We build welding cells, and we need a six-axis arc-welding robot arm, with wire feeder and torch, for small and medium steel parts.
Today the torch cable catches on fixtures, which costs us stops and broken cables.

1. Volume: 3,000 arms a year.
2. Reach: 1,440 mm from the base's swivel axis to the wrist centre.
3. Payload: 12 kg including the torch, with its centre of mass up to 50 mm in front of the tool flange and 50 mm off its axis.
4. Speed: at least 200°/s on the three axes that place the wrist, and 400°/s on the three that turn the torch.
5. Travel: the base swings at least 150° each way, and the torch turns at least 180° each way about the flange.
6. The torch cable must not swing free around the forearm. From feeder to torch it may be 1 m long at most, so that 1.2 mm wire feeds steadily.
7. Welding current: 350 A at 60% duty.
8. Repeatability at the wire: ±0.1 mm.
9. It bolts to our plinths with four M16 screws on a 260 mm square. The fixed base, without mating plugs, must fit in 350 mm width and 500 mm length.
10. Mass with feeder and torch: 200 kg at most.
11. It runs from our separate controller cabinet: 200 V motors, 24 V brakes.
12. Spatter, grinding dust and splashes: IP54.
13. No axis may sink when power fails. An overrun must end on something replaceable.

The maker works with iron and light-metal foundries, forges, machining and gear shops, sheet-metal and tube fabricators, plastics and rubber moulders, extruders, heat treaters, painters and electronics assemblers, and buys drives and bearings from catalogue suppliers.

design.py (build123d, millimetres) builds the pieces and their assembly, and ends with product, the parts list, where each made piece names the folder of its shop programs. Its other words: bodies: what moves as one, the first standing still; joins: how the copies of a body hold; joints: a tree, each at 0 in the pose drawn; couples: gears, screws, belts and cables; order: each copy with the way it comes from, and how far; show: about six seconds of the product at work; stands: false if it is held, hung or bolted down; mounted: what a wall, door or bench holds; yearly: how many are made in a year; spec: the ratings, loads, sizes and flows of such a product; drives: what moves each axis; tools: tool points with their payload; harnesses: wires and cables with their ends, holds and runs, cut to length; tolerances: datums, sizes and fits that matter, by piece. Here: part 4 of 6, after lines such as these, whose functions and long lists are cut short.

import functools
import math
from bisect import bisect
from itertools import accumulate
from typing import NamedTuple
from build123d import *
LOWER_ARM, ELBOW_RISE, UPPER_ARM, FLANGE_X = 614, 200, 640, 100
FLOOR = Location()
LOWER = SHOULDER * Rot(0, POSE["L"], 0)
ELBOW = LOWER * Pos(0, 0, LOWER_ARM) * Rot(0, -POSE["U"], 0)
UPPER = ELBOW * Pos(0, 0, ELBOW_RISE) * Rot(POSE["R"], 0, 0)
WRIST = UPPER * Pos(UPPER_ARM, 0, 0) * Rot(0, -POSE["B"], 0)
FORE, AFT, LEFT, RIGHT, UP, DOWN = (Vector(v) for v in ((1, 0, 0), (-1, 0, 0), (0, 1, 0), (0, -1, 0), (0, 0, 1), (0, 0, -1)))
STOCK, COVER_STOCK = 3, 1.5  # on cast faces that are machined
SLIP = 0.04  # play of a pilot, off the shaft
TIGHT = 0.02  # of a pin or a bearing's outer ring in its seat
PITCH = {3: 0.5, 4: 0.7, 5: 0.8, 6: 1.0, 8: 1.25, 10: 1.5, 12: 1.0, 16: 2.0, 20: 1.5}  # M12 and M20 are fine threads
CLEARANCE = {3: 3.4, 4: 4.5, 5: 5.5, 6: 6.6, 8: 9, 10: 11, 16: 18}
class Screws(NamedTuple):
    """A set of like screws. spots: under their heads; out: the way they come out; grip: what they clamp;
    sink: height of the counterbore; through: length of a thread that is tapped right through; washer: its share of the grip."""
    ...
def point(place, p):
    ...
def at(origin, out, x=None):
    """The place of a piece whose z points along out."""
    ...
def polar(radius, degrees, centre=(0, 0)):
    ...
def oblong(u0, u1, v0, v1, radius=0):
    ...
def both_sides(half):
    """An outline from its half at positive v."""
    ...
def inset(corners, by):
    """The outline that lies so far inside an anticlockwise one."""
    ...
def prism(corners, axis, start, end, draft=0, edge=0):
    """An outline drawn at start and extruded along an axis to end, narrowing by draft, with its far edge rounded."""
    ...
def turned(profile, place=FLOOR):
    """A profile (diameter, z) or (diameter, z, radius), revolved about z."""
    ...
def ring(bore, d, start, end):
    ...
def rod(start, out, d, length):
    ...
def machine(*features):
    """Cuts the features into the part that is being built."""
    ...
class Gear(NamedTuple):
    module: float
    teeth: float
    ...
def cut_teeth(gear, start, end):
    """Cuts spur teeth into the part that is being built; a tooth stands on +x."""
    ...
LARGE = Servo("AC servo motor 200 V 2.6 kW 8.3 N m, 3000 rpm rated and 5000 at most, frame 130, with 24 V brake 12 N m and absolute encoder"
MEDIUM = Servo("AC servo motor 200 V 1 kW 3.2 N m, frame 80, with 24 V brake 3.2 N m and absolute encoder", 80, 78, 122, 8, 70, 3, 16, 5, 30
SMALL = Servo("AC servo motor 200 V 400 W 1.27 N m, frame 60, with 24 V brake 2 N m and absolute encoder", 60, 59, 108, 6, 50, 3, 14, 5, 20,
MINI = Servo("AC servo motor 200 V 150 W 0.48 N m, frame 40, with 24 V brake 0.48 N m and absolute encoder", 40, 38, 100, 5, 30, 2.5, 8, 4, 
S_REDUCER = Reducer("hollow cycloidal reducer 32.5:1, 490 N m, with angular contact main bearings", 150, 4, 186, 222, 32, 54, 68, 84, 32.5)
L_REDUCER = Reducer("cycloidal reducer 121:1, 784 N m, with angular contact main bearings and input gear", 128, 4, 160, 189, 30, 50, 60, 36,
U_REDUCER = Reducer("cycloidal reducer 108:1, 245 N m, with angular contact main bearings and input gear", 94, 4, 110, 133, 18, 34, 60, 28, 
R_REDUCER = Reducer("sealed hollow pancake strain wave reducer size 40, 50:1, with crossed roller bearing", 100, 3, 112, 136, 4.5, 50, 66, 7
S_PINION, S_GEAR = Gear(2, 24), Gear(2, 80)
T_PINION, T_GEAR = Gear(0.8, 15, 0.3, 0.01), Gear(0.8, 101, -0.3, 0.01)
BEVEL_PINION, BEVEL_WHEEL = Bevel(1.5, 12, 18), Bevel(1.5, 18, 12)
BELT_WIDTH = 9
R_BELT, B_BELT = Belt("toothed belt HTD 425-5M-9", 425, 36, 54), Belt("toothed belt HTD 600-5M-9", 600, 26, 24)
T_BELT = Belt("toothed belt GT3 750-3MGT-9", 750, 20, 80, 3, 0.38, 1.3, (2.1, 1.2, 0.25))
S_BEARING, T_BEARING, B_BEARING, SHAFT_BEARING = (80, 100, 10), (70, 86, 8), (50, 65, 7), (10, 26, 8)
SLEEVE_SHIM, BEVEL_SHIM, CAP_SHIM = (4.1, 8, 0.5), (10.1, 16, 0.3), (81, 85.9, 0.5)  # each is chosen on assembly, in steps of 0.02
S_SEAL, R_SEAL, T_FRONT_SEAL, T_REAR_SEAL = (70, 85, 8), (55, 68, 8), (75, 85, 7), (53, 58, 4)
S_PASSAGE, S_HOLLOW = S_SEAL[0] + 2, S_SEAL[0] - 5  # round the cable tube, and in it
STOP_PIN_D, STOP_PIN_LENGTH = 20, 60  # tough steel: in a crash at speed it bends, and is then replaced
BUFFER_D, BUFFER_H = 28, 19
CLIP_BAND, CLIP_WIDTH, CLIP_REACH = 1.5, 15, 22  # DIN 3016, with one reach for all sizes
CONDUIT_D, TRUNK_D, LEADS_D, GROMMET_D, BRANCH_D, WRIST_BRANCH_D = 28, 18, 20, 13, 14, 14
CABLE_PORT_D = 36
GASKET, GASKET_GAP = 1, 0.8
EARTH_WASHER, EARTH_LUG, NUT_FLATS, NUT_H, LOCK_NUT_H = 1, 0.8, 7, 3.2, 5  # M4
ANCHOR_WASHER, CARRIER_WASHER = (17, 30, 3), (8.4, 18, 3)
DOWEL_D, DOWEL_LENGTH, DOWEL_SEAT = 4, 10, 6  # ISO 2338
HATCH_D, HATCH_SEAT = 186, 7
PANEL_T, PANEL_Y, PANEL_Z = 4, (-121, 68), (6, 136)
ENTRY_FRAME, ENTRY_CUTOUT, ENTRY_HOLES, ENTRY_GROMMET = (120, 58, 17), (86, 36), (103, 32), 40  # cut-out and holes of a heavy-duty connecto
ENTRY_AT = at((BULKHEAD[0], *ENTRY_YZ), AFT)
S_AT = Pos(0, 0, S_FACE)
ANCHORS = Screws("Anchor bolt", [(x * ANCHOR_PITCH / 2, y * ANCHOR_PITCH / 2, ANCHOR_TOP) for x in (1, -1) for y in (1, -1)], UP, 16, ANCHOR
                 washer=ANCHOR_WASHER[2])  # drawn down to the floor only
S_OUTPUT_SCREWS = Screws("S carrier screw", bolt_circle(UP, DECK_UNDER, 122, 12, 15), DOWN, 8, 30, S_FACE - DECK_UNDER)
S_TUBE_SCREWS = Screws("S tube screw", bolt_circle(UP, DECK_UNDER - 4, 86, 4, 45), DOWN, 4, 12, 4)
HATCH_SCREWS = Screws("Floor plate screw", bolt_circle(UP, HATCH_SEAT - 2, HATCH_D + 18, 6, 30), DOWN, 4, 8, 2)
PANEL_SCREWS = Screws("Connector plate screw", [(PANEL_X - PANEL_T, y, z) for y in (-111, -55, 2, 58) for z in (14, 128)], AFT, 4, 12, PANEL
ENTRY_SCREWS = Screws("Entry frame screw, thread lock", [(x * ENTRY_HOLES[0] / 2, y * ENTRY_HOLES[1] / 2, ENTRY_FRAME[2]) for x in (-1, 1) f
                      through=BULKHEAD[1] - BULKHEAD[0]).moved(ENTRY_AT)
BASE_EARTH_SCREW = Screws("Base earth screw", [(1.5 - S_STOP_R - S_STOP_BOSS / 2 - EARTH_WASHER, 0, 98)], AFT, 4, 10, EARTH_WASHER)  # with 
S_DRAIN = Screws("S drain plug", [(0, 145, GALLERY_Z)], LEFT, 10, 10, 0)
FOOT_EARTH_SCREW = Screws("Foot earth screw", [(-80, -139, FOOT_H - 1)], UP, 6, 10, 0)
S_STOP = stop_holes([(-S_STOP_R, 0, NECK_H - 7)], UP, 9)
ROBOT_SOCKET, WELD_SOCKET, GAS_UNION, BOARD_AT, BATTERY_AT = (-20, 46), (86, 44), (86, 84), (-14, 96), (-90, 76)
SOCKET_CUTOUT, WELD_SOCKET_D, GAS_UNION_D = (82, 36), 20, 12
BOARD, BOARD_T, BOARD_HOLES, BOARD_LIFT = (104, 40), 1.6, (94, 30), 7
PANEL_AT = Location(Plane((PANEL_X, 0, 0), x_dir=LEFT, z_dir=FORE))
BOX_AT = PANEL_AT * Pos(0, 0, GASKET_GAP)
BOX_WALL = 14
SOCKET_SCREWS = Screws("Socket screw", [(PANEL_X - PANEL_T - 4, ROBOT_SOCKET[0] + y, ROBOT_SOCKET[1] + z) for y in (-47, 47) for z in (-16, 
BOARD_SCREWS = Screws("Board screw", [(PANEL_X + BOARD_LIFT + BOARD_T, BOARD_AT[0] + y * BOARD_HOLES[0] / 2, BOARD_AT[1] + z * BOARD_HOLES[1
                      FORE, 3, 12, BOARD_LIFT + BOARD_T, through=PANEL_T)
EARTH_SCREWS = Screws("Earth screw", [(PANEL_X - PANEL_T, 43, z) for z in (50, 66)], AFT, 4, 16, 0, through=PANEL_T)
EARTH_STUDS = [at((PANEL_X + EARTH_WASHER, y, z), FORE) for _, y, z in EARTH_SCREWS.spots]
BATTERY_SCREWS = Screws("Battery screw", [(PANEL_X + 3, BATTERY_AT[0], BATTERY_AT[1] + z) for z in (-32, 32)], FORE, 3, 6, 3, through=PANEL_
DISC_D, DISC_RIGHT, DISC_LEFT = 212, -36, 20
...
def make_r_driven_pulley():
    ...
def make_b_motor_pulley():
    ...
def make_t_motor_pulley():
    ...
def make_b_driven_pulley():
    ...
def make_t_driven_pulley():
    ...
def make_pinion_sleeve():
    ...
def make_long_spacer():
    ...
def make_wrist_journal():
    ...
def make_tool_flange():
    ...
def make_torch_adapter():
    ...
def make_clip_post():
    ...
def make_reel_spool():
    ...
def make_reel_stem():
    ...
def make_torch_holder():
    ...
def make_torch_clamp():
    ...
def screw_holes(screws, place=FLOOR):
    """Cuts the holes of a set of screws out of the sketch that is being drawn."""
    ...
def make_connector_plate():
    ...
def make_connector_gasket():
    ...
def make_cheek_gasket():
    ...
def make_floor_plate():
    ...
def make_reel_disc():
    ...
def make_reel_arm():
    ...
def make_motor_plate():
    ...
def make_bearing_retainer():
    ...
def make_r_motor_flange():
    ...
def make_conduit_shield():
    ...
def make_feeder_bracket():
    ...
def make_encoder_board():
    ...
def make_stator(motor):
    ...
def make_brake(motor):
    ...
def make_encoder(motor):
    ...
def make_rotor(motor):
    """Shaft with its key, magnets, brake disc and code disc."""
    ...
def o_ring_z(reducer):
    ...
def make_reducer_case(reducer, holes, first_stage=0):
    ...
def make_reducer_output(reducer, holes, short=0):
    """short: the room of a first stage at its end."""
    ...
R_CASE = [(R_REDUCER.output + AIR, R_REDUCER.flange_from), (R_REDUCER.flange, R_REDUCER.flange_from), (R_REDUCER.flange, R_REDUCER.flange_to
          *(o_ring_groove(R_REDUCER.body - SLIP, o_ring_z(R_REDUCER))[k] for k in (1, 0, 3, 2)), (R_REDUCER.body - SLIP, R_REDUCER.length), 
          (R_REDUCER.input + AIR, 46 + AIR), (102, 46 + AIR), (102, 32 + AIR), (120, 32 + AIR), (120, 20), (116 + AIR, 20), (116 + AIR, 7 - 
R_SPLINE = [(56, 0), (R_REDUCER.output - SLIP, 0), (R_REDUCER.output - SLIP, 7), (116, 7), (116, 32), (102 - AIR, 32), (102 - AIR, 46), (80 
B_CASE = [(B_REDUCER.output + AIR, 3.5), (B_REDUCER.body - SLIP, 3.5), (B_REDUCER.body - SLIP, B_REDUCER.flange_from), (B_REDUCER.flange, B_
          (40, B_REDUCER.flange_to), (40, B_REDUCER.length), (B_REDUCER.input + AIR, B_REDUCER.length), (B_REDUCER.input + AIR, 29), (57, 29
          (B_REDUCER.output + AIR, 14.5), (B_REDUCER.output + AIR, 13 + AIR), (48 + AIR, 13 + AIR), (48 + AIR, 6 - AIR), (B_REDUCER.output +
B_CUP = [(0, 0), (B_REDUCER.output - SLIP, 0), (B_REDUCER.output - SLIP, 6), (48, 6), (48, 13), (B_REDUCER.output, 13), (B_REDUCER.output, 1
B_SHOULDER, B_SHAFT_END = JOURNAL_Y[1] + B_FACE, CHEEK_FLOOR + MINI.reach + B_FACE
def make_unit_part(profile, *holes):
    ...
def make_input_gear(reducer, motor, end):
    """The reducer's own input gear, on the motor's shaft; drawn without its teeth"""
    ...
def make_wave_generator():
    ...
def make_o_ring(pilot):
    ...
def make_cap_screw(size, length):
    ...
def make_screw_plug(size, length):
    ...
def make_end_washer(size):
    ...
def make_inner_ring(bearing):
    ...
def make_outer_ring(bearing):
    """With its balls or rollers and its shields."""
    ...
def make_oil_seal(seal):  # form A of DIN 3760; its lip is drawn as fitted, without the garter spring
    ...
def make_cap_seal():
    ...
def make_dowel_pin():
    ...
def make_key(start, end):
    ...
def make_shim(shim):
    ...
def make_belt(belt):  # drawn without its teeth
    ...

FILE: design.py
def make_stop_buffer():
    """Its bore is stretched onto the pin."""
    return plain([(STOP_PIN_D - 0.5, 0), (BUFFER_D, 0), (BUFFER_D, BUFFER_H, 2), (STOP_PIN_D - 0.5, BUFFER_H)])


def make_bumper():
    return plain([(0, -GUARD_BUMPER.length), (GUARD_BUMPER.size, -GUARD_BUMPER.length), (GUARD_BUMPER.size, 0), (25, 0), (25, 20, 3), (0, 20)])


def make_earth_nut(height):
    """What stands over the hexagon is the collar with the nylon ring."""
    with BuildPart() as nut:
        with BuildSketch():
            RegularPolygon(NUT_FLATS / 2, 6, major_radius=False)
        extrude(amount=NUT_H)
        if height > NUT_H:
            add(turned([(0, NUT_H), (NUT_FLATS - 0.4, NUT_H), (NUT_FLATS - 0.4, height, 0.5), (0, height)]))
        add(rod((0, 0, 0), UP, EARTH_SCREWS.size, height), mode=Mode.SUBTRACT)
    return nut.part


def make_earth_washer():  # drawn without its teeth, which bite through the paint
    return plain(ring(4.3, 8, -EARTH_WASHER, 0))


@functools.cache
def make_clip(d):
    """A rubber-lined pipe clip: its screw is the z axis, the cable runs along y."""
    with BuildPart() as clip:
        with BuildSketch(Plane.XZ):
            with Locations((-6, 0)):
                Rectangle(CLIP_REACH + 6, CLIP_BAND, align=Align.MIN)
            with Locations((CLIP_REACH, d / 2 + CLIP_BAND)):
                Circle(d / 2 + CLIP_BAND)
                Circle(d / 2, mode=Mode.SUBTRACT)
        extrude(amount=CLIP_WIDTH / 2, both=True)
        Hole(CLEARANCE[6] / 2, CLIP_BAND)
    return clip.part


def make_board_spacer():
    return plain(ring(3.2, 6, -BOARD_LIFT - BOARD_T, -BOARD_T))


@functools.cache
def make_blanking_plug(d):
    hollow = [(d - 6, -8), (d - 6, -0.5), (0, -0.5)] if d > 10 else [(0, -8)]
    return plain([(0, 1.5), (d + 4, 1.5, 1), (d + 4, 0), (d + 0.8, 0), (d + 0.8, -6), (d - 1, -8), *hollow])


def make_grommet(bore):
    return plain([(bore, -3), (CABLE_PORT_D + 6, -3, 1), (CABLE_PORT_D + 6, 0), (CABLE_PORT_D + 0.8, 0), (CABLE_PORT_D + 0.8, 9), (CABLE_PORT_D - 2, 12), (bore, 12)])


def make_window_grommet():
    """An oblong membrane grommet, bent to the cable guide; its groove takes the edge of the window, and its pierced membrane closes round the conduit."""
    wall, (inside, outside) = turned(ring(HOLLOW, GUIDE_D, *GUIDE_X), T_AXIS), WINDOW_WAY
    with BuildPart() as grommet:
        add(turned(ring(HOLLOW - 3, GUIDE_D + 5, *GUIDE_X), T_AXIS))
        add(prism(inset(GUIDE_WINDOW, 2.5), LEFT, -10, -GUIDE_D), mode=Mode.SUBTRACT)
        fillet([edge for face in grommet.faces().sort_by(SortBy.AREA)[-2:] for edge in face.inner_wires()[0].edges()], 2)
        add(prism(inset(GUIDE_WINDOW, -1.5), LEFT, -10, -GUIDE_D), mode=Mode.INTERSECT)
        add(wall - prism(inset(GUIDE_WINDOW, -0.3), LEFT, -10, -GUIDE_D), mode=Mode.SUBTRACT)
        add((wall & prism(GUIDE_WINDOW, LEFT, -10, -GUIDE_D)) - rod(inside, outside - inside, WRIST_BRANCH_D, GUIDE_X[1] - inside.X))
    return grommet.part


def make_entry_frame():  # drawn closed, without its split
    with BuildPart() as frame:
        with BuildSketch():
            RectangleRounded(*ENTRY_FRAME[:2], 5)
            with GridLocations(ENTRY_GROMMET + 2, 0, 2, 1):
                Rectangle(ENTRY_GROMMET, ENTRY_GROMMET, mode=Mode.SUBTRACT)
            screw_holes(ENTRY_SCREWS, ENTRY_AT)
        extrude(amount=ENTRY_FRAME[2])
    return frame.part


def make_entry_grommet(bore):
    with BuildPart() as grommet:
        with BuildSketch():
            Rectangle(ENTRY_GROMMET, ENTRY_GROMMET)
            Circle(bore / 2, mode=Mode.SUBTRACT)
        extrude(amount=ENTRY_FRAME[2] + 2)
        fillet(grommet.edges().filter_by(GeomType.CIRCLE), 2)
    return grommet.part


def make_robot_socket():
    with BuildPart() as socket:
        with BuildSketch(Plane.XY.offset(-PANEL_T)):
            RectangleRounded(104, 44, 4)
            screw_holes(SOCKET_SCREWS, PANEL_AT * Pos(*ROBOT_SOCKET))
        extrude(amount=-SOCKET_SCREWS.grip)
        with BuildSketch(Plane.XY.offset(4)):
            RectangleRounded(SOCKET_CUTOUT[0] - 1, SOCKET_CUTOUT[1] - 1, 4)
        extrude(amount=-34)
        with BuildSketch(Plane.XY.offset(-30)):
            with GridLocations(25, 0, 3, 1):
                RectangleRounded(22, 28, 2)
        extrude(amount=14, mode=Mode.SUBTRACT)
        for x in (-24, 24):
            add(rod((x, -22, -20), LEFT, 6, 5))
            add(rod((x, 22, -20), RIGHT, 6, 5))
    return socket.part


def make_weld_socket():
    return plain([(0, -4), (13, -4), (13, -24), (32, -24, 2), (32, 0), (WELD_SOCKET_D, 0), (WELD_SOCKET_D, BOX_WALL), (18, BOX_WALL), (18, 20), (0, 20)])


def make_gas_union():
    return plain([(6, -16), (14, -16), (14, -6), (18, -6), (18, 0), (GAS_UNION_D, 0), (GAS_UNION_D, 16), (6, 16)])


def make_battery():
    with BuildPart() as battery:
        with BuildSketch():
            RectangleRounded(18, 72, 3)
            screw_holes(BATTERY_SCREWS, PANEL_AT * Pos(*BATTERY_AT))
        extrude(amount=BATTERY_SCREWS.grip)
        add(rod((0, -26, 10), LEFT, 16, 52))
    return battery.part


# ---------------------------------------------------------------- Bought welding equipment
FEED_GEAR = Gear(1.5, 19, backlash=0.2)
FEEDER_MIDDLE, FEEDER_BLOCK, FEEDER_WALL, FEEDER_OUTLET = sum(FEEDER_X) / 2, 30, (9, 23), -44
PRESSURE_ARM_Z, ROLL_X, PIVOT_X, TENSION_X, TENSION_Y = (236, 250), 23, 9, 47, -4  # x counts both ways from the middle
FEED_ROLLS = [at((FEEDER_MIDDLE + side * ROLL_X, 0, ELBOW_RISE + level * FEED_GEAR.radius), RIGHT, UP) for level in (-1, 1) for side in (-1, 1)]
FEEDER_MOTOR = Vector(-228, -16, 128)
GLAND_SEAT, WELD_INLET_WAY, GLAND_FOOT, WELD_GLAND = Vector(FEEDER_X[0] - 10, 22, 212), Vector(-7, -4, 6).normalized(), 14, 32
WELD_INLET = GLAND_SEAT + WELD_INLET_WAY * GLAND_FOOT
GAS_VALVE, GAS_INLET_WAY, GAS_PIPE = Vector(FEEDER_X[0] - 4, -8, 256), Vector(-1, 0, -1).normalized(), 56
GAS_INLET = GAS_VALVE + RIGHT * 22 + GAS_INLET_WAY * GAS_PIPE
# Knobs, valve, gland and outlet screw in
ROLL_STUDS = [Screws("Feed roll knob", [point(place, (0, 0, 12))], RIGHT, 4, 8, 0.5) for place in FEED_ROLLS]
TENSION_STUDS = Screws("Tension knob", [(FEEDER_MIDDLE + side * TENSION_X, TENSION_Y, PRESSURE_ARM_Z[1]) for side in (-1, 1)], UP, 6, 26, 16)
VALVE_STUD = Screws("Feeder gas valve", [GAS_VALVE + (10, 0, -12)], UP, 8, 8, 0)
GLAND_STUD = Screws("Feeder power gland", [GLAND_SEAT], WELD_INLET_WAY, 12, 12, 0)
OUTLET_STUD = Screws("Feeder outlet", [(FEEDER_X[1], *R_AXIS)], FORE, 12, 12, 0)
LID_FOOT, LID_FACE = -22, -26  # the lid's foot lies on the feeder's rear block
FEEDER_LID_SCREWS = Screws("Feeder lid screw", [(FEEDER_X[0] + 22, LID_FACE, z) for z in (184, 224)], RIGHT, 4, 10, LID_FOOT - LID_FACE)


def make_wire_feeder():
    (back, front), floor, wire, face = FEEDER_X, BRACKET_TOP + FEEDER_SCREWS.grip, ELBOW_RISE, FEEDER_WALL[0]
    with BuildPart() as feeder:
        add(prism(oblong(back, front, -BRACKET_HALF, BRACKET_HALF, 6), UP, BRACKET_TOP, floor, edge=2))
        add(prism([(back, floor), (front, floor), (front, wire + 42, 8), (front - 30, wire + 68, 12), (back + 14, wire + 68, 8), (back + 14, wire + 44), (back, wire + 44)], LEFT, *FEEDER_WALL))
        add(prism([(back, floor), (back + FEEDER_BLOCK, floor), (back + FEEDER_BLOCK, wire + 34), (back + 12, wire + 34), (back + 12, wire + 44), (back, wire + 44)], LEFT, face, -22))
        add(prism([(front, floor), (front, wire + 34, 6), (front - FEEDER_BLOCK, wire + 34), (front - FEEDER_BLOCK, floor)], LEFT, face, -17))
        add(turned([(0, -24), (26, -24, 9), (26, 0), (0, 0)], at(GLAND_SEAT, WELD_INLET_WAY)))
        add(turned([(0, 0), (14, 0), (14, 6), (11, 6), (9, 16), (0, 16)], at((back, 0, wire), AFT)))
        add(prism([(FEEDER_MIDDLE + x, wire + z) for x, z in both_sides([(11, 2.5), (4, 7), (-4, 7), (-11, 2.5)])], LEFT, face, -4))  # the wire's guide between the rolls
        add([rod((FEEDER_MIDDLE + side * PIVOT_X, face, sum(PRESSURE_ARM_Z) / 2), RIGHT, 6, 27) for side in (-1, 1)])
        add([turned([(0, -face), (14, -face), (14, -4), (8, -4), (8, 11.5), (0, 11.5)], place) for place in FEED_ROLLS[:2]])
        add(rod((back - 16, 0, wire), FORE, 3, front - back + 16), mode=Mode.SUBTRACT)
        machine(FEEDER_SCREWS.holes(), FEEDER_DRIVE_SCREWS.threads(), *(port.threads() for port in PORTS["Wire feeder"]))
    return feeder.part


def make_feed_roll(groove=0):
    d = 2 * FEED_GEAR.radius - 0.4
    with BuildPart() as roll:
        add(turned(ring(8, FEED_GEAR.tip, 5, 12)))
        cut_teeth(FEED_GEAR, 5, 12)
        add(turned([(8, -4), (d, -4), *([(d, -groove), (d - 2 * groove, 0), (d, groove)] if groove else []), (d, 4), (20, 4), (20, 5), (8, 5)]))
    return roll.part


def fluted_knob(profile, d, start, end):
    with BuildPart() as knob:
        add(turned(profile))
        with BuildSketch(Plane.XY.offset(start)), PolarLocations(d / 2 + 1, 8, 22.5):
            Circle(2.2)
        extrude(amount=end - start, mode=Mode.SUBTRACT)
    return knob.part


def stud(screws):
    return [(0, -screws.length), (screws.size, -screws.length), (screws.size, 0)]


def make_roll_knob():
    return fluted_knob([*stud(ROLL_STUDS[0]), (17, 0), (17, 10, 2), (0, 10)], 17, 2, 10)


def make_tension_knob():  # its spring lies inside
    return fluted_knob([*stud(TENSION_STUDS), (16, 0), (16, 10), (22, 12), (22, 28, 3), (0, 28)], 22, 10, 28)


def make_pressure_arm(side):
    (under, top), x, axle = PRESSURE_ARM_Z, FEEDER_MIDDLE + side * ROLL_X, ELBOW_RISE + FEED_GEAR.radius
    with BuildPart() as arm:
        add(prism([(FEEDER_MIDDLE + side * u, z, r) for u, z, r in ((1.5, under, 6), (TENSION_X + 10, under, 2), (TENSION_X + 10, top, 2), (1.5, top, 6))], LEFT, FEEDER_WALL[0], -16))
        add(prism(oblong(x - 9, x + 9, axle - 9, top - 2, 8), LEFT, FEEDER_WALL[0], 4))
        add(rod((x, 4, axle), RIGHT, 8, 15.5))
        add(rod((FEEDER_MIDDLE + side * PIVOT_X, FEEDER_WALL[0], (under + top) / 2), RIGHT, 6, 27), mode=Mode.SUBTRACT)
        machine(TENSION_STUDS.holes(), ROLL_STUDS[2 + (side > 0)].threads())
    return arm.part


def make_feeder_lid():
    """It keeps fingers off the rolls; a tongue covers the gap between the pressure arms."""
    (back, front), floor, top = FEEDER_X, BRACKET_TOP + FEEDER_SCREWS.grip, PRESSURE_ARM_Z[1]
    with BuildPart() as lid:
        add(prism([(back + 14, floor + 6), (back + 36, floor + 6), (back + 36, floor + 0.5), (front - 28, floor + 0.5), (front - 28, top + 2.5), (back + 14, top + 2.5)], LEFT, -17, LID_FACE))
        add(prism(oblong(back + 31, front - FEEDER_BLOCK, floor + 8, top), LEFT, -16, LID_FACE + 2), mode=Mode.SUBTRACT)
        add(prism(oblong(back + 13, back + 32, floor - 1, ELBOW_RISE + 35), LEFT, -16, LID_FOOT), mode=Mode.SUBTRACT)
        add(prism(oblong(FEEDER_MIDDLE - 30, FEEDER_MIDDLE + 30, top + 0.5, top + 2.5), LEFT, -18, FEEDER_WALL[0] - 0.5))
        machine(FEEDER_LID_SCREWS.holes())
    return lid.part


def make_gas_valve():
    middle, elbow = (p - VALVE_STUD.spots[0] for p in (GAS_VALVE, GAS_INLET - GAS_INLET_WAY * GAS_PIPE))
    with BuildPart() as valve:
        add(prism(oblong(middle.X - 15, middle.X + 15, middle.Y - 12, middle.Y + 12, 3), UP, 0, middle.Z + 10))
        add(rod((0, 0, 0), DOWN, VALVE_STUD.size, VALVE_STUD.length))
        add(turned([(0, 10), (23, 10), (23, 30, 3), (12, 30), (12, 35, 1), (0, 35)], Pos(middle)))
        add(turned([(0, -13), (15, -13), (15, 8, 3), (0, 8)], at(elbow, RIGHT)))
        add(turned([(0, 0), (10, 0), (10, GAS_PIPE - 20), (14, GAS_PIPE - 18), (14, GAS_PIPE, 1), (0, GAS_PIPE)], at(elbow, GAS_INLET_WAY)))
    return valve.part


def make_power_gland():
    mouth = GLAND_FOOT + WELD_GLAND
    return plain([*stud(GLAND_STUD), (26, 0), (33, GLAND_FOOT - 3, 4), (33, mouth, 1.5), (CONDUIT_D, mouth), (CONDUIT_D, GLAND_FOOT), (0, GLAND_FOOT)])


def make_feeder_outlet():
    length = FEEDER_OUTLET - FEEDER_X[1]
    return fluted_knob([(3, -OUTLET_STUD.length), *stud(OUTLET_STUD)[1:], (32, 0), (32, length, 2), (3, length)], 32, 4, length)


def make_feeder_motor():
    with BuildPart() as motor:
        add(turned([(0, 0), (20, 0, 2), (20, 5), (48, 5, 4), (48, 30), (46, 30), (46, 128), (0, 128)], at(FEEDER_MOTOR, FORE)))
        add(turned([(0, -30), (14, -30, 2), (14, 30, 2), (0, 30)], at(FEEDER_MOTOR + FORE * 16, UP)))  # the brush caps
        add(prism([(-10, 110), (58, 110, 8), (58, 226, 5), (23, 226), (23, 176), (BRACKET_HALF + 2, 176), (BRACKET_HALF + 2, 152), (-10, 152)], FORE, -168, -112))
        machine(FEEDER_DRIVE_SCREWS.holes())
    return motor.part


def make_feeder_coupler():
    x, y, z = COUPLER_AT
    with BuildPart() as coupler:
        add(prism([(x - 24, z - 20, 5), (x + 22, z - 20, 10), (x + 22, z + 16, 10), (x - 8, z + 16, 8), (x - 24, z + 2, 5)], LEFT, y - 2, y - 25, edge=3))
        add(rod(COUPLER_AT, RIGHT, 16, 3))
        machine(COUPLER_SCREW.holes())
    return coupler.part


def make_shock_sensor():
    with BuildPart() as sensor:
        add(turned([(44, ADAPTER_X[1]), (SENSOR_D - SLIP, ADAPTER_X[1]), (SENSOR_D - SLIP, SENSOR_X, 2), (36, SENSOR_X)]))
        machine(SENSOR_SCREWS.seen_from(T_AXIS).holes())
    return sensor.part


def make_sensor_nose():
    with BuildPart() as nose:
        add(turned([(30, SENSOR_X), (NOSE_D, SENSOR_X), (NOSE_D, SENSOR_NOSE, 2), (30, SENSOR_NOSE)]))
        machine(HOLDER_SCREWS.seen_from(T_AXIS).threads())
    return nose.part


def make_torch_body():
    start, end = TORCH_X
    with BuildPart() as body:
        add(turned([(5, start), (39, start, 2), (39, CLAMP_X[0] - 0.2), (TORCH_D, CLAMP_X[0] - 0.2), (TORCH_D, CLAMP_X[1] + 0.2), (39, CLAMP_X[1] + 0.2), (37, end - 18), (30, end - 14), (28, end, 3), (5, end)]))
        add(T_AXIS.inverse() * rod(SENSOR_SOCKET, RIGHT, 12, 5))
        with BuildSketch(Plane(T_AXIS.inverse() * TORCH_PIN_AT).offset(-1)):
            SlotOverall(2 * DOWEL_D, DOWEL_D + TIGHT)
        extrude(amount=DOWEL_LENGTH - DOWEL_SEAT + 1.5, mode=Mode.SUBTRACT)
    return body.part


def make_torch_neck():
    corner = Vector(NECK_CORNER, 0, 0)
    with BuildPart() as neck:
        with BuildLine() as path:
            FilletPolyline((TORCH_X[1], 0, 0), corner, corner + NOZZLE_WAY * (NOZZLE[1] - 32), radius=NECK_RADIUS)
        with BuildSketch(Plane.YZ.offset(TORCH_X[1])):
            Circle(NECK_D / 2)
            Circle(2.5, mode=Mode.SUBTRACT)
        sweep(path=path.line)
        # the diffuser's end, with its gas holes
        add(turned(ring(10, NECK_D + 2, NOZZLE[1] - 44, NOZZLE[1] - 30), at(corner, NOZZLE_WAY)), mode=Mode.SUBTRACT)
        add(rod(corner + NOZZLE_WAY * (NOZZLE[1] - 38) + RIGHT * 8, LEFT, 2.5, 16), mode=Mode.SUBTRACT)
    return neck.part


def make_gas_nozzle():
    start, end = NOZZLE
    return plain([(NECK_D, start), (NECK_D + 1.5, start), (NOZZLE_D, end - 40), (NOZZLE_D, end - 6), (NOZZLE_D - 1.5, end), (13, end), (NECK_D, end - 8)])


def make_contact_tip():
    return plain([(1.4, NOZZLE[1] - 32), (8, NOZZLE[1] - 32), (8, NOZZLE[1] - 10), (4, NOZZLE[1] - 1), (1.4, NOZZLE[1] - 1)])


# ---------------------------------------------------------------- Places
def meshing(origin, out, toward, gear):
    """The place of a gear that turns a gap toward its mate."""
    return at(origin, out, toward) * Rot(0, 0, 180 / gear.teeth)


def fitted(frame, screws, piece=None):
    return [frame * at(p, screws.out) * (piece or make_cap_screw(screws.size, screws.length)) for p in screws.spots]


def washers(frame, screws, size):
    return [frame * at(seat, screws.out) * make_shim(size) for seat in screws.holes().spots]


def plugged(frame, plugs):
    return fitted(frame, plugs, make_screw_plug(plugs.size, plugs.length))


def in_cheek(spot, out):
    """The place of a plug in the cast floor of a belt room."""
    return UPPER * at((spot.X, out.Y * (CHEEK_FLOOR + COVER_STOCK), spot.Z), out)


def clip_at(frame, screws, k, toward, layer=1):
    """The place of a pipe clip under screw k; layer 1 lies next to the head."""
    return frame * at(Vector(screws.spots[k]) - screws.out * CLIP_BAND * layer, screws.out, toward)


R_TOWARD = Vector(0, *polar(1, R_MOTOR_ANGLE))
S_ROTOR = meshing(S_MOTOR_AT.position, DOWN, RIGHT, S_PINION)
L_ROTOR = L_MOTOR_AT
U_ROTOR = U_MOTOR = ELBOW * U_MOTOR_AT
R_ROTOR = R_MOTOR = ELBOW * R_MOTOR_AT
B_MOTOR, T_MOTOR = UPPER * B_MOTOR_AT, UPPER * T_MOTOR_AT
L_CASE, U_OUTPUT = LOWER * at((0, L_FACE, 0), RIGHT), LOWER * Pos(0, 0, LOWER_ARM) * U_AT
R_OUTPUT, R_INPUT = UPPER * at((R_FACE, 0, 0), AFT), ELBOW * at((R_PULLEY_X, *R_AXIS), AFT, R_TOWARD)
B_OUTPUT, B_PULLEY = WRIST * at((0, B_FACE, 0), RIGHT), UPPER * at((UPPER_ARM, -CHEEK_FLOOR, 0), RIGHT)
FLANGE = WRIST * T_AXIS
PINION = WRIST * meshing((0, T_PINION_Y, 0), FORE, RIGHT, T_PINION)
BEVEL = WRIST * meshing((0, T_PINION_Y, 0), LEFT, FORE, BEVEL_PINION) * Rot(0, 0, -180 / T_PINION.teeth * BEVEL_WHEEL.teeth / BEVEL_PINION.teeth)
T_PULLEY = BEVEL * Pos(0, 0, CHEEK_FLOOR - T_PINION_Y)
NOZZLE_AT = WRIST * at((NECK_CORNER, 0, 0), NOZZLE_WAY)
SHAFT_BEARINGS = [PINION * Pos(0, 0, SLEEVE_X[0]), PINION * Pos(0, 0, SLEEVE_X[1] - SHAFT_BEARING[2]), BEVEL * Pos(0, 0, BEVEL_SHOULDER), BEVEL * Pos(0, 0, JOURNAL_Y[1] - SHAFT_BEARING[2] - T_PINION_Y)]
SHAFT_ENDS = {6: [place * Pos(0, 0, LARGE.reach + 0.5) for place in (S_ROTOR, L_ROTOR)],
              5: [U_ROTOR * Pos(0, 0, MEDIUM.reach + 0.5), R_ROTOR * Pos(0, 0, SMALL.reach + 0.5)],
              4: [*(place * Pos(0, 0, PULLEY_WEB) for place in (B_PULLEY, T_PULLEY)), PINION * at((0, 0, BEVEL_DISH[1]), DOWN)],
              3: [place * Pos(0, 0, PULLEY_WEB) for place in (B_MOTOR, T_MOTOR)]}
TRUNK_GROMMET, LEAD_GROMMET = (ENTRY_AT * Pos(side * (ENTRY_GROMMET / 2 + 1), 0) for side in (-1, 1))
CONDUIT_CLIPS = [clip_at(FLOOR, TURRET_CLIP_SCREWS, 1, LEFT, 2), clip_at(FLOOR, TURRET_CLIP_SCREWS, 1, RIGHT), clip_at(LOWER, ARM_CLIP_SCREWS, 0, AFT), clip_at(LOWER, ARM_CLIP_SCREWS, 1, FORE),
                 clip_at(ELBOW, ELBOW_CLIP_SCREW, 0, Vector(1, 0, -1).normalized()), clip_at(FLOOR, TURRET_CLIP_SCREWS, 0, RIGHT, 2), clip_at(FLOOR, TURRET_CLIP_SCREWS, 0, LEFT)]
DOWELS = [*(ELBOW * at(spot, AFT) for spot in GEAR_COVER_DOWELS.spots), FLANGE * Pos(TOOL_DOWEL.spots[0]), WRIST * TORCH_PIN_AT,
          *(at(hole.spots[0], hole.out) for hole in STEM_DOWELS)]
STOPS = [frame * at(spot, holes.out) for frame, holes in ((FLOOR, S_STOP), (FLOOR, L_STOPS), (ELBOW, U_STOPS)) for spot in holes.spots]
BRANCH_CLIP, WRIST_CLIP = clip_at(ELBOW, BRANCH_CLIP_SCREW, 0, Vector(polar(1, 145))), clip_at(UPPER, WRIST_CLIP_SCREW, 0, DOWN)
S_INPUT = [(S_PASSAGE, 20), (S_REDUCER.input, 20), (S_REDUCER.input, 69), (S_GEAR_PILOT - SLIP, 69), (S_GEAR_PILOT - SLIP, 77), (S_PASSAGE, 77)]
R_INPUT_SLEEVE = [(64, -56), (80, -56), (80, -29), (R_REDUCER.input - SLIP, -29), (R_REDUCER.input - SLIP, 3), (57, 3), (57, -9), (64, -9)]

# The tapped holes of bought units, in their own coordinates
TAPPED = {"S reducer carrier": S_OUTPUT_SCREWS.seen_from(S_AT), "S reducer input": S_GEAR_SCREWS.seen_from(S_AT),
          "L reducer carrier": L_OUTPUT_SCREWS.seen_from(L_AT), "L reducer case": L_CASE_SCREWS.moved(LOWER).seen_from(L_CASE),
          "U reducer carrier": U_OUTPUT_SCREWS.moved(LOWER).seen_from(U_OUTPUT), "R reducer case": R_CASE_SCREWS.seen_from(R_AT), "R wave generator": R_PULLEY_SCREWS,
          "R reducer output": R_OUTPUT_SCREWS.moved(UPPER).seen_from(R_OUTPUT), "B reducer output": B_OUTPUT_SCREWS.moved(WRIST).seen_from(B_OUTPUT), "B reducer case": B_PLUGS.seen_from(B_AT),
          "B wave generator": end_screw(4, B_SHAFT_END, B_SHAFT_END + 0.5), "Shock sensor nose": HOLDER_SCREWS.seen_from(T_AXIS), "Wire feeder": FEEDER_DRIVE_SCREWS,
          "Rear pressure arm": ROLL_STUDS[2], "Front pressure arm": ROLL_STUDS[3]}
MOTORS = {"S": LARGE, "L": LARGE, "U": MEDIUM, "R": SMALL, "B": MINI, "T": MINI}
TAPPED |= {f"{axis} motor rotor": end_screw(motor.end_screw, motor.reach, motor.reach + 0.5) for axis, motor in MOTORS.items()}
PORTS = {"R reducer case": [plug.seen_from(R_AT) for plug in R_PLUGS], "Wire feeder": [*ROLL_STUDS[:2], TENSION_STUDS, VALVE_STUD, GLAND_STUD, OUTLET_STUD, FEEDER_LID_SCREWS]}

if __name__ == "__main__":
    stator, rotor, brake, encoder = ({motor: make(motor) for motor in set(MOTORS.values())} for make in (make_stator, make_rotor, make_brake, make_encoder))
    buffer, clip_post, motor_plate, cheek_gasket, bell_mouth = make_stop_buffer(), make_clip_post(), make_motor_plate(), make_cheek_gasket(), make_bell_mouth()
    board_spacer, dowel_pin, stop_pin, earth_washer = make_board_spacer(), make_dowel_pin(), make_stop_pin(), make_earth_washer()
    reel_disc, reel_spool = make_reel_disc(), make_reel_spool()
    drive_roll, pressure_roll, roll_knob = make_feed_roll(0.8), make_feed_roll(), make_roll_knob()
    assembly = Compound(children=[
        FLOOR * make_base(),  # Base-1
        *fitted(FLOOR, ANCHORS),  # Anchor bolt
        *washers(FLOOR, ANCHORS, ANCHOR_WASHER),  # Anchor washer

        Pos(0, 0, HATCH_SEAT - HATCH_SCREWS.grip) * make_floor_plate(),  # Floor plate-1
        *fitted(FLOOR, HATCH_SCREWS),  # Floor plate screw
        PANEL_AT * make_connector_plate(),  # Connector plate-1
        PANEL_AT * make_connector_gasket(),  # Connector gasket-1
        *fitted(FLOOR, PANEL_SCREWS),  # Connector plate screw
        PANEL_AT * Pos(*ROBOT_SOCKET) * make_robot_socket(),  # Robot cable socket-1
        *fitted(FLOOR, SOCKET_SCREWS),  # Socket screw
        *fitted(FLOOR, EARTH_SCREWS),  # Earth screw
        *fitted(FLOOR, BASE_EARTH_SCREW),  # Base earth screw
        *fitted(FLOOR, FOOT_EARTH_SCREW),  # Foot earth screw
        *[stud * earth_washer for stud in EARTH_STUDS] + fitted(FLOOR, BASE_EARTH_SCREW, earth_washer),  # Earth washer
        *[stud * make_earth_nut(NUT_H) for stud in EARTH_STUDS],  # Earth nut
        *[stud * Pos(0, 0, NUT_H + EARTH_LUG) * make_earth_nut(LOCK_NUT_H) for stud in EARTH_STUDS],  # Earth lock nut
        BOX_AT * Pos(*WELD_SOCKET) * make_weld_socket(),  # Welding socket-1
        BOX_AT * Pos(*GAS_UNION) * make_gas_union(),  # Gas union-1
        PANEL_AT * Pos(*BOARD_AT, BOARD_LIFT) * make_encoder_board(),  # Encoder board-1
        *fitted(FLOOR, BOARD_SCREWS, board_spacer),  # Board spacer
        *fitted(FLOOR, BOARD_SCREWS),  # Board screw
        PANEL_AT * Pos(*BATTERY_AT) * make_battery(),  # Encoder battery-1
        *fitted(FLOOR, BATTERY_SCREWS),  # Battery screw
        S_TUBE_AT * make_s_cable_tube(),  # S cable tube-1
        S_TUBE_AT * Pos(0, 0, S_TUBE_RING) * make_o_ring(S_PASSAGE),  # S tube O-ring-1
        *fitted(FLOOR, S_TUBE_SCREWS),  # S tube screw
        *[S_TUBE_AT * at((0, 0, z), out) * bell_mouth for z, out in ((-S_TUBE_SCREWS.grip, DOWN), (S_TUBE_TOP, UP))],  # Bell mouth

        S_AT * make_reducer_output(S_REDUCER, TAPPED["S reducer carrier"].threads()),  # S reducer carrier-1
        S_AT * make_reducer_case(S_REDUCER, S_CASE_SCREWS.seen_from(S_AT).holes()),  # S reducer case-1
        S_AT * make_unit_part(S_INPUT, TAPPED["S reducer input"].threads()),  # S reducer input-1
        S_AT * Pos(0, 0, o_ring_z(S_REDUCER)) * make_o_ring(S_REDUCER.body),  # S O-ring-1
        *fitted(FLOOR, S_OUTPUT_SCREWS),  # S carrier screw
        *fitted(FLOOR, S_CASE_SCREWS),  # S case screw
        S_GEAR_AT * make_s_centre_gear(),  # S centre gear-1
        *fitted(FLOOR, S_GEAR_SCREWS),  # S gear screw
        Pos(0, 0, S_BEARING_Z) * make_inner_ring(S_BEARING),  # S gear bearing inner-1
        Pos(0, 0, S_BEARING_Z) * make_outer_ring(S_BEARING),  # S gear bearing outer-1
        at((0, 0, S_SEAL_Z + S_SEAL[2]), DOWN) * make_oil_seal(S_SEAL),  # S oil seal-1
        FLOOR * make_turret(),  # Turret-1
        S_MOTOR_AT * stator[LARGE],  # S motor stator-1
        S_MOTOR_AT * brake[LARGE],  # S motor brake-1
        S_MOTOR_AT * encoder[LARGE],  # S motor encoder-1
        S_ROTOR * rotor[LARGE],  # S motor rotor-1
        S_ROTOR * make_s_pinion(),  # S pinion-1
        *fitted(FLOOR, S_MOTOR_SCREWS),  # S motor screw
        *fitted(FLOOR, S_STOP_BOLT),  # S stop bolt
        *fitted(FLOOR, S_PLUG),  # S grease plug
        *plugged(FLOOR, S_DRAIN),  # S drain plug
        *[Pos(seat) * make_shim(REEL_SPACER) for seat in REEL_ARM_SCREWS.threads().spots],  # Reel spacer
        FLOOR * make_reel_arm(),  # Reel arm-1
        *fitted(FLOOR, REEL_ARM_SCREWS),  # Reel arm screw, thread lock
        FLOOR * make_reel_stem(),  # Reel stem-1
        *fitted(FLOOR, STEM_SCREWS),  # Stem screw, thread lock
        *[Pos(SPOOL_X, 0, z) * reel_spool for z in TIERS],  # Reel spool
        *[Pos(0, 0, z) * reel_disc for z in TIERS],  # Reel disc
        *fitted(FLOOR, SPOOL_SCREWS),  # Spool screw, thread lock
        *fitted(FLOOR, DISC_SCREWS),  # Reel disc screw, thread lock
        FLOOR * make_cable_guard(),  # Cable guard-1
        *fitted(FLOOR, GUARD_BUMPER, make_bumper()),  # Guard bumper
        FLOOR * make_conduit_hood(),  # Conduit hood-1
        *fitted(FLOOR, HOOD_SCREWS),  # Hood screw
        *fitted(FLOOR, GUARD_SCREWS),  # Guard screw

        L_AT * make_reducer_output(L_REDUCER, TAPPED["L reducer carrier"].threads(), 8),  # L reducer carrier-1
        L_CASE * make_reducer_case(L_REDUCER, TAPPED["L reducer case"].threads(), 7),  # L reducer case-1
        L_ROTOR * make_input_gear(L_REDUCER, LARGE, DISC_LEFT - L_FACE + L_REDUCER.length - 1),  # L reducer input-1
        L_CASE * Pos(0, 0, o_ring_z(L_REDUCER)) * make_o_ring(L_REDUCER.body),  # L O-ring-1
        *fitted(FLOOR, L_OUTPUT_SCREWS),  # L carrier screw
        *fitted(LOWER, L_CASE_SCREWS),  # L case screw
        L_MOTOR_AT * stator[LARGE],  # L motor stator-1
        L_MOTOR_AT * brake[LARGE],  # L motor brake-1
        L_MOTOR_AT * encoder[LARGE],  # L motor encoder-1
        L_ROTOR * rotor[LARGE],  # L motor rotor-1
        *fitted(FLOOR, L_MOTOR_SCREWS),  # L motor screw
        *plugged(FLOOR, L_DRAIN),  # L drain plug
        LOWER * make_lower_arm(),  # Lower arm-1
        *fitted(LOWER, ARM_PLUGS[0]),  # L grease plug
        *fitted(LOWER, ARM_PLUGS[1]),  # U grease plug
        LOWER * make_conduit_shield(),  # Conduit shield-1
        *fitted(LOWER, SHIELD_SCREWS),  # Shield screw, thread lock

        U_OUTPUT * make_reducer_output(U_REDUCER, TAPPED["U reducer carrier"].threads()),  # U reducer carrier-1
        ELBOW * U_AT * make_reducer_case(U_REDUCER, U_CASE_SCREWS.seen_from(U_AT).holes()),  # U reducer case-1
        U_ROTOR * make_input_gear(U_REDUCER, MEDIUM, 62),  # U reducer input-1
        ELBOW * U_AT * Pos(0, 0, o_ring_z(U_REDUCER)) * make_o_ring(U_REDUCER.body),  # U O-ring-1
        *fitted(LOWER, U_OUTPUT_SCREWS),  # U carrier screw
        *washers(LOWER, U_OUTPUT_SCREWS, CARRIER_WASHER),  # U carrier washer
        *fitted(ELBOW, U_CASE_SCREWS),  # U case screw
        ELBOW * make_elbow_housing(),  # Elbow housing-1
        U_MOTOR * stator[MEDIUM],  # U motor stator-1
        U_MOTOR * brake[MEDIUM],  # U motor brake-1
        U_MOTOR * encoder[MEDIUM],  # U motor encoder-1
        U_ROTOR * rotor[MEDIUM],  # U motor rotor-1
        *fitted(ELBOW, U_MOTOR_SCREWS),  # U motor screw
        *plugged(ELBOW, U_DRAIN),  # U drain plug
        ELBOW * make_elbow_cover(),  # Elbow cover-1
        *fitted(ELBOW, SIDE_COVER_SCREWS),  # Elbow cover screw

        ELBOW * R_AT * make_unit_part(R_CASE, TAPPED["R reducer case"].threads(), *(port.threads() for port in PORTS["R reducer case"])),  # R reducer case-1
        R_OUTPUT * make_unit_part(R_SPLINE, TAPPED["R reducer output"].threads()),  # R reducer output-1
        R_INPUT * make_unit_part(R_INPUT_SLEEVE, R_PULLEY_SCREWS.threads()),  # R wave generator-1
        ELBOW * R_AT * Pos(0, 0, o_ring_z(R_REDUCER)) * make_o_ring(R_REDUCER.body),  # R O-ring-1
        *fitted(ELBOW, R_CASE_SCREWS),  # R case screw
        *fitted(UPPER, R_OUTPUT_SCREWS),  # R output screw
        R_INPUT * make_r_driven_pulley(),  # R driven pulley-1
        R_INPUT * Pos(0, 0, (sum(R_DRIVEN_TEETH) - BELT_WIDTH) / 2) * make_belt(R_BELT),  # R belt-1
        *fitted(R_INPUT, R_PULLEY_SCREWS),  # R pulley screw
        UPPER * at((R_FACE + 14, 0, 0), AFT) * make_r_cable_tube(),  # R cable tube-1
        UPPER * at((R_TUBE_END, 0, 0), AFT) * make_r_bell_mouth(),  # R bell mouth-1
        UPPER * make_cable_guide(),  # Cable guide-1
        UPPER * make_window_grommet(),  # Window grommet-1
        UPPER * make_mouth_seal(),  # Mouth seal-1
        ELBOW * make_gear_cover(),  # Gear cover-1
        *fitted(ELBOW, GEAR_COVER_SCREWS),  # Gear cover screw
        ELBOW * at((GEAR_COVER_X, *R_AXIS), FORE) * make_oil_seal(R_SEAL),  # R oil seal-1
        *plugged(ELBOW, R_PLUGS[0]),  # R grease plug
        *plugged(ELBOW, R_PLUGS[1]),  # R drain plug
        R_MOTOR * make_r_motor_flange(),  # R motor flange-1
        *fitted(ELBOW, R_FLANGE_SCREWS),  # R flange screw, thread lock
        R_MOTOR * stator[SMALL],  # R motor stator-1
        R_MOTOR * brake[SMALL],  # R motor brake-1
        R_MOTOR * encoder[SMALL],  # R motor encoder-1
        R_ROTOR * rotor[SMALL],  # R motor rotor-1
        R_ROTOR * make_r_motor_pulley(),  # R motor pulley-1
        *fitted(ELBOW, R_MOTOR_SCREWS),  # R motor screw

        UPPER * make_upper_arm(),  # Upper arm-1
        UPPER * make_right_cheek_cover(),  # Right cheek cover-1
        UPPER * make_left_cheek_cover(),  # Left cheek cover-1
        *[UPPER * at((0, y, 0), RIGHT) * cheek_gasket for y in (-CHEEK_FACE, CHEEK_FACE + GASKET)],  # Cheek gasket
        *fitted(UPPER, RIGHT_COVER_SCREWS),  # Right cover screw
        *fitted(UPPER, LEFT_COVER_SCREWS),  # Left cover screw
        *[UPPER * at(place.position, out, UP.cross(out)) * motor_plate for place, out in ((B_MOTOR_AT, RIGHT), (T_MOTOR_AT, LEFT))],  # Motor plate
        *[in_cheek(window.floor, window.out) * make_blanking_plug(WINDOW_D) for window in WINDOWS],  # Window plug
        *[in_cheek(spot, holes.out) * make_blanking_plug(holes.d) for holes in CHEEK_HOLES for spot in holes.spots],  # Cheek plug
        *fitted(UPPER, B_PLATE_SCREWS),  # B plate screw, thread lock
        *fitted(UPPER, T_PLATE_SCREWS),  # T plate screw, thread lock
        B_MOTOR * stator[MINI],  # B motor stator-1
        B_MOTOR * brake[MINI],  # B motor brake-1
        B_MOTOR * encoder[MINI],  # B motor encoder-1
        B_MOTOR * rotor[MINI],  # B motor rotor-1
        *fitted(UPPER, B_MOTOR_SCREWS),  # B motor screw
        B_MOTOR * make_b_motor_pulley(),  # B motor pulley-1
        B_PULLEY * make_b_driven_pulley(),  # B driven pulley-1
        UPPER * at((UPPER_ARM, -BELT_Y, 0), RIGHT, Vector(B_MOTOR_X - UPPER_ARM, 0, MOTOR_Z)) * make_belt(B_BELT),  # B belt-1
        UPPER * B_AT * make_unit_part(B_CASE, B_CASE_SCREWS.seen_from(B_AT).holes(), TAPPED["B reducer case"].threads()),  # B reducer case-1
        *plugged(UPPER, B_PLUGS),  # B grease plug
        B_OUTPUT * make_unit_part(B_CUP, TAPPED["B reducer output"].threads()),  # B reducer output-1
        UPPER * B_AT * make_wave_generator(),  # B wave generator-1
        *fitted(UPPER, B_CASE_SCREWS),  # B case screw
        *fitted(WRIST, B_OUTPUT_SCREWS),  # B output screw
        T_MOTOR * stator[MINI],  # T motor stator-1
        T_MOTOR * brake[MINI],  # T motor brake-1
        T_MOTOR * encoder[MINI],  # T motor encoder-1
        T_MOTOR * rotor[MINI],  # T motor rotor-1
        *fitted(UPPER, T_MOTOR_SCREWS),  # T motor screw
        T_MOTOR * make_t_motor_pulley(),  # T motor pulley-1
        T_PULLEY * make_t_driven_pulley(),  # T driven pulley-1
        UPPER * at((UPPER_ARM, BELT_Y, 0), LEFT, Vector(T_MOTOR_X - UPPER_ARM, 0, MOTOR_Z)) * make_belt(T_BELT),  # T belt-1

        WRIST * make_wrist_body(),  # Wrist body-1
        WRIST * B_AXIS * make_wrist_journal(),  # Wrist journal-1
        *fitted(WRIST, JOURNAL_SCREWS),  # Journal screw
        WRIST * B_AXIS * Pos(0, 0, B_BEARING_Y) * make_inner_ring(B_BEARING),  # B support bearing inner-1
        WRIST * B_AXIS * Pos(0, 0, B_BEARING_Y) * make_outer_ring(B_BEARING),  # B support bearing outer-1
        UPPER * RETAINER_AT * make_bearing_retainer(),  # Bearing retainer-1
        *fitted(UPPER, RETAINER_SCREWS),  # Retainer screw, thread lock
        BEVEL * make_bevel_pinion_shaft(),  # Bevel pinion shaft-1
        PINION * make_bevel_wheel(),  # Bevel wheel-1
        PINION * make_t_pinion_shaft(),  # T pinion shaft-1
        WRIST * SLEEVE_AT * make_pinion_sleeve(),  # Pinion sleeve-1
        *[WRIST * at(spot, FORE) * make_shim(SLEEVE_SHIM) for spot in SLEEVE_SCREWS.threads().spots],  # Sleeve shim
        *fitted(WRIST, SLEEVE_SCREWS),  # Sleeve screw, thread lock
        BEVEL * Pos(0, 0, BEVEL_SHOULDER - BEVEL_SHIM[2]) * make_shim(BEVEL_SHIM),  # Bevel shim-1
        WRIST * B_AXIS * Pos(0, 0, CAP_SEAL_Y) * make_cap_seal(),  # Cap seal-1
        *plugged(WRIST, T_PLUGS[0]),  # T grease plug
        *plugged(WRIST, T_PLUGS[1]),  # T drain plug
        *[place * make_inner_ring(SHAFT_BEARING) for place in SHAFT_BEARINGS],  # Shaft bearing inner
        *[place * make_outer_ring(SHAFT_BEARING) for place in SHAFT_BEARINGS],  # Shaft bearing outer
        SHAFT_BEARINGS[0] * Pos(0, 0, SHAFT_BEARING[2]) * make_long_spacer(),  # Long spacer-1
        SHAFT_BEARINGS[2] * Pos(0, 0, SHAFT_BEARING[2]) * make_shim(SHORT_SPACER),  # Short spacer-1
        PINION * make_key(*WHEEL_KEY_SEAT),  # Wheel key-1
        BEVEL * make_key(*PULLEY_KEY_SEAT),  # Pulley key-1
        FLANGE * make_t_ring_gear(),  # T ring gear-1
        *fitted(WRIST, T_GEAR_SCREWS),  # Ring gear screw
        FLANGE * Pos(0, 0, T_BEARING_X) * make_inner_ring(T_BEARING),  # T bearing inner-1
        FLANGE * Pos(0, 0, T_BEARING_X) * make_outer_ring(T_BEARING),  # T bearing outer-1
        FLANGE * Pos(0, 0, T_BEARING_X + T_BEARING[2]) * make_shim(CAP_SHIM),  # Cap shim-1

        FLANGE * Pos(0, 0, T_TEETH[0] - 4 - T_REAR_SEAL[2]) * make_oil_seal(T_REAR_SEAL),  # T rear seal-1
        WRIST * at((CAP_FRONT, 0, 0), AFT) * make_oil_seal(T_FRONT_SEAL),  # T front seal-1
        FLANGE * make_tool_flange(),  # Tool flange-1
        WRIST * make_wrist_cap(),  # Wrist cap-1
        *fitted(WRIST, CAP_SCREWS),  # Wrist cap screw

        *[place * Pos(0, 0, -DOWEL_SEAT) * dowel_pin for place in DOWELS],  # Dowel pin
        *[place * make_end_washer(6) for place in SHAFT_ENDS[6]],  # End washer M6
        *[place * make_end_washer(5) for place in SHAFT_ENDS[5]],  # End washer M5
        *[place * make_end_washer(4) for place in SHAFT_ENDS[4]],  # End washer M4
        *[place * make_end_washer(3) for place in SHAFT_ENDS[3]],  # End washer M3
        *[fitted(place, end_screw(6, 0, 0))[0] for place in SHAFT_ENDS[6]],  # End screw M6, thread lock
        *[fitted(place, end_screw(5, 0, 0))[0] for place in SHAFT_ENDS[5]],  # End screw M5, thread lock
        *[fitted(place, end_screw(4, 0, 0))[0] for place in SHAFT_ENDS[4]],  # End screw M4, thread lock
        *[fitted(place, end_screw(3, 0, 0))[0] for place in SHAFT_ENDS[3]],  # End screw M3, thread lock
        *[place * stop_pin for place in STOPS],  # Stop pin
        *[place * buffer for place in STOPS],  # Stop buffer
        *[Pos(x, y, POST_SEAT) * clip_post for x, y, _ in TURRET_CLIP_SCREWS.spots],  # Clip post
        *[place * make_clip(CONDUIT_D) for place in CONDUIT_CLIPS],  # Conduit clip
        BRANCH_CLIP * make_clip(BRANCH_D),  # Branch clip-1
        WRIST_CLIP * make_clip(WRIST_BRANCH_D),  # Wrist clip-1
        *fitted(UPPER, WRIST_CLIP_SCREW),  # Wrist clip screw, thread lock
        ENTRY_AT * make_entry_frame(),  # Entry frame-1
        *fitted(FLOOR, ENTRY_SCREWS),  # Entry frame screw, thread lock
        TRUNK_GROMMET * make_entry_grommet(TRUNK_D),  # Trunk grommet-1
        LEAD_GROMMET * make_entry_grommet(LEADS_D),  # Lead grommet-1
        ELBOW * at((HOUSING_BACK, *CABLE_PORT), FORE) * make_grommet(GROMMET_D),  # Harness grommet-1
        *fitted(ELBOW, BRANCH_CLIP_SCREW),  # Branch clip screw, thread lock
        *fitted(FLOOR, TURRET_CLIP_SCREWS),  # Turret clip screw
        *fitted(LOWER, ARM_CLIP_SCREWS),  # Arm clip screw, thread lock
        *fitted(ELBOW, ELBOW_CLIP_SCREW),  # Elbow clip screw, thread lock

        ELBOW * make_feeder_bracket(),  # Feeder bracket-1
        *fitted(ELBOW, BRACKET_SCREWS),  # Bracket screw, thread lock
        ELBOW * make_wire_feeder(),  # Wire feeder-1
        *[ELBOW * place * drive_roll for place in FEED_ROLLS[:2]],  # Drive roll
        *[ELBOW * place * pressure_roll for place in FEED_ROLLS[2:]],  # Pressure roll
        *[ELBOW * at(studs.spots[0], studs.out) * roll_knob for studs in ROLL_STUDS],  # Feed roll knob
        ELBOW * make_pressure_arm(-1),  # Rear pressure arm-1
        ELBOW * make_pressure_arm(1),  # Front pressure arm-1
        *fitted(ELBOW, TENSION_STUDS, make_tension_knob()),  # Tension knob
        *fitted(ELBOW, VALVE_STUD, make_gas_valve()),  # Feeder gas valve
        *fitted(ELBOW, GLAND_STUD, make_power_gland()),  # Feeder power gland
        *fitted(ELBOW, OUTLET_STUD, make_feeder_outlet()),  # Feeder outlet
        ELBOW * make_feeder_motor(),  # Feeder motor-1
        *fitted(ELBOW, FEEDER_DRIVE_SCREWS),  # Feeder motor screw
        *fitted(ELBOW, FEEDER_SCREWS),  # Feeder screw
        ELBOW * make_feeder_lid(),  # Feeder lid-1
        *fitted(ELBOW, FEEDER_LID_SCREWS),  # Feeder lid screw
        ELBOW * make_feeder_coupler(),  # Feeder coupler-1
        *fitted(ELBOW, COUPLER_SCREW),  # Coupler screw
        FLANGE * make_torch_adapter(),  # Torch adapter-1
        *fitted(WRIST, ADAPTER_SCREWS),  # Adapter screw
        FLANGE * make_shock_sensor(),  # Shock sensor-1
        FLANGE * make_sensor_nose(),  # Shock sensor nose-1
        *fitted(WRIST, SENSOR_SCREWS),  # Sensor screw
        WRIST * make_torch_holder(),  # Torch holder-1
        *fitted(WRIST, HOLDER_SCREWS),  # Holder screw
        WRIST * make_torch_clamp(),  # Torch clamp-1
        *fitted(WRIST, CLAMP_SCREWS),  # Torch clamp screw
        FLANGE * make_torch_body(),  # Torch body-1
        WRIST * make_torch_neck(),  # Torch neck-1
        NOZZLE_AT * make_gas_nozzle(),  # Gas nozzle-1
        NOZZLE_AT * make_contact_tip(),  # Contact tip-1
    ])


# ---------------------------------------------------------------- Product
BLUE, BLACK = "#1272c8 paint", "#1b1c1f paint"
A356, AL6061, GEAR_STEEL, ALLOY_STEEL, C45, S235 = "aluminium A356", "aluminium 6061-T6", "case-hardening steel 16MnCr5", "alloy steel 42CrMo4", "steel C45", "mild steel S235"
# Lower arm, elbow housing, upper arm and wrist body are of A356-T6: before they are machined they are held 6 h at 540 C, quenched in hot water
MADE = {
    ("cast iron", BLUE): ["Base"], ("ductile iron", BLUE): ["Turret"],
    (A356, BLUE): ["Cable guard", "Conduit hood", "Lower arm", "Elbow housing", "Gear cover", "Elbow cover", "Upper arm", "Right cheek cover", "Left cheek cover", "Wrist body", "Wrist cap"],
    (GEAR_STEEL, "steel"): ["S centre gear", "S pinion", "T ring gear", "T pinion shaft", "Bevel pinion shaft", "Bevel wheel"],
    (ALLOY_STEEL, "steel"): ["Tool flange"], (ALLOY_STEEL, "blackened steel"): ["Stop pin"], (C45, "steel"): ["S cable tube", "R cable tube", "Wrist journal", "Pinion sleeve", "Long spacer"],
    ("aluminium 7075-T6", "aluminium"): [f"{axis} {pulley} pulley" for axis in "RBT" for pulley in ("motor", "driven")],
    (AL6061, "aluminium"): ["Torch adapter", "Torch holder", "Torch clamp", "Clip post", "Reel spool"], (AL6061, "black anodised aluminium"): ["Cable guide"], ("acetal (POM)", "black plastic"): ["Bell mouth", "R bell mouth"],
    (S235, BLUE): ["Connector plate", "Floor plate", "Conduit shield", "R motor flange"], ("structural steel S355", BLACK): ["Feeder bracket"], (S235, "zinc steel"): ["Motor plate", "Bearing retainer", "Reel arm", "Reel stem", "Reel disc"],
    ("rubber NBR", "black rubber"): ["Connector gasket", "Cheek gasket", "Mouth seal"], ("FR4", "green plastic"): ["Encoder board"]}

# The screws of each body, with the frame that they are drawn in
SCREWS = {
    "base": (FLOOR, [ANCHORS, HATCH_SCREWS, PANEL_SCREWS, SOCKET_SCREWS, EARTH_SCREWS, BOARD_SCREWS, BATTERY_SCREWS, S_TUBE_SCREWS, S_OUTPUT_SCREWS, ENTRY_SCREWS, BASE_EARTH_SCREW, FOOT_EARTH_SCREW, S_DRAIN]),
    "turret": (FLOOR, [S_CASE_SCREWS, S_MOTOR_SCREWS, S_STOP_BOLT, S_PLUG, GUARD_SCREWS, GUARD_BUMPER, HOOD_SCREWS, L_OUTPUT_SCREWS, L_MOTOR_SCREWS, L_DRAIN, TURRET_CLIP_SCREWS,
                       REEL_ARM_SCREWS, STEM_SCREWS, SPOOL_SCREWS, DISC_SCREWS]),
    "S gear": (FLOOR, [S_GEAR_SCREWS]),
    "lower arm": (LOWER, [L_CASE_SCREWS, *ARM_PLUGS, SHIELD_SCREWS, U_OUTPUT_SCREWS, ARM_CLIP_SCREWS]),
    "elbow": (ELBOW, [U_CASE_SCREWS, U_MOTOR_SCREWS, SIDE_COVER_SCREWS, R_CASE_SCREWS, GEAR_COVER_SCREWS, *R_PLUGS, U_DRAIN, R_MOTOR_SCREWS, R_FLANGE_SCREWS, ELBOW_CLIP_SCREW, BRANCH_CLIP_SCREW,
                      BRACKET_SCREWS, FEEDER_SCREWS, FEEDER_DRIVE_SCREWS, FEEDER_LID_SCREWS, COUPLER_SCREW]),
    "R input": (R_INPUT, [R_PULLEY_SCREWS]),
    "upper arm": (UPPER, [R_OUTPUT_SCREWS, RIGHT_COVER_SCREWS, LEFT_COVER_SCREWS, B_PLATE_SCREWS, T_PLATE_SCREWS, B_MOTOR_SCREWS, T_MOTOR_SCREWS, B_CASE_SCREWS, B_PLUGS, RETAINER_SCREWS, WRIST_CLIP_SCREW]),
    "wrist": (WRIST, [B_OUTPUT_SCREWS, JOURNAL_SCREWS, CAP_SCREWS, SLEEVE_SCREWS, *T_PLUGS]),
    "flange": (WRIST, [T_GEAR_SCREWS, ADAPTER_SCREWS, SENSOR_SCREWS, HOLDER_SCREWS, CLAMP_SCREWS])}
SCREW_FRAME = {screws.name: frame for frame, sets in SCREWS.values() for screws in sets}


def copies(*names):
    """Names of copies: the first, where a name has no number."""
    return [name if name.startswith("@") or name.rpartition("-")[2].isdigit() else name + "-1" for name in names]


def screw_copies(screws):
    return [f"{screws.name}-{k + 1}" for k in range(len(screws.spots))]


def unit(name, parts, material="steel"):
    """The parts of one bought unit, each with its grams and finish."""
    pieces = {part: {"bought": name, "material": material, "grams": grams, "finish": finish} for part, (grams, finish) in parts.items()}
    for part in pieces.keys() & TAPPED.keys():
        pieces[part]["threads"] = [{"male": False, "d": screws.size, "pitch": PITCH[screws.size], "from": p, "to": p - screws.out * (screws.through or screws.threads().thread)}
                                   for screws in (TAPPED[part], *PORTS.get(part, [])) for p in screws.threads().spots]
    return pieces


def threaded(piece, male, d, pitch, start, end):
    return {name: entry | {"threads": [{"male": male, "d": d, "pitch": pitch, "from": [0, 0, start], "to": [0, 0, end]}]} for name, entry in piece.items()}


def motor_case(axis):
    return [f"{axis} motor {part}" for part in ("stator", "brake", "encoder")]


def motor_parts(axis):
    return [*motor_case(axis), f"{axis} motor rotor"]


def shaft_end(size, k):
    return [f"End washer M{size}-{k}", f"End screw M{size}, thread lock-{k}"]


def stops(*numbers):
    return [f"Stop {part}-{k}" for k in numbers for part in ("pin", "buffer")]


def bearing(name, k=1):
    return [f"{name} inner-{k}", f"{name} outer-{k}"]


PIECES = {name: {"folder": name.lower().replace(" ", "_"), "material": material, "finish": finish} for (material, finish), names in MADE.items() for name in names}
PIECES |= {screws.name: {"bought": f"ISO4762 M{screws.size}x{screws.length}"} for _, sets in SCREWS.values() for screws in sets}
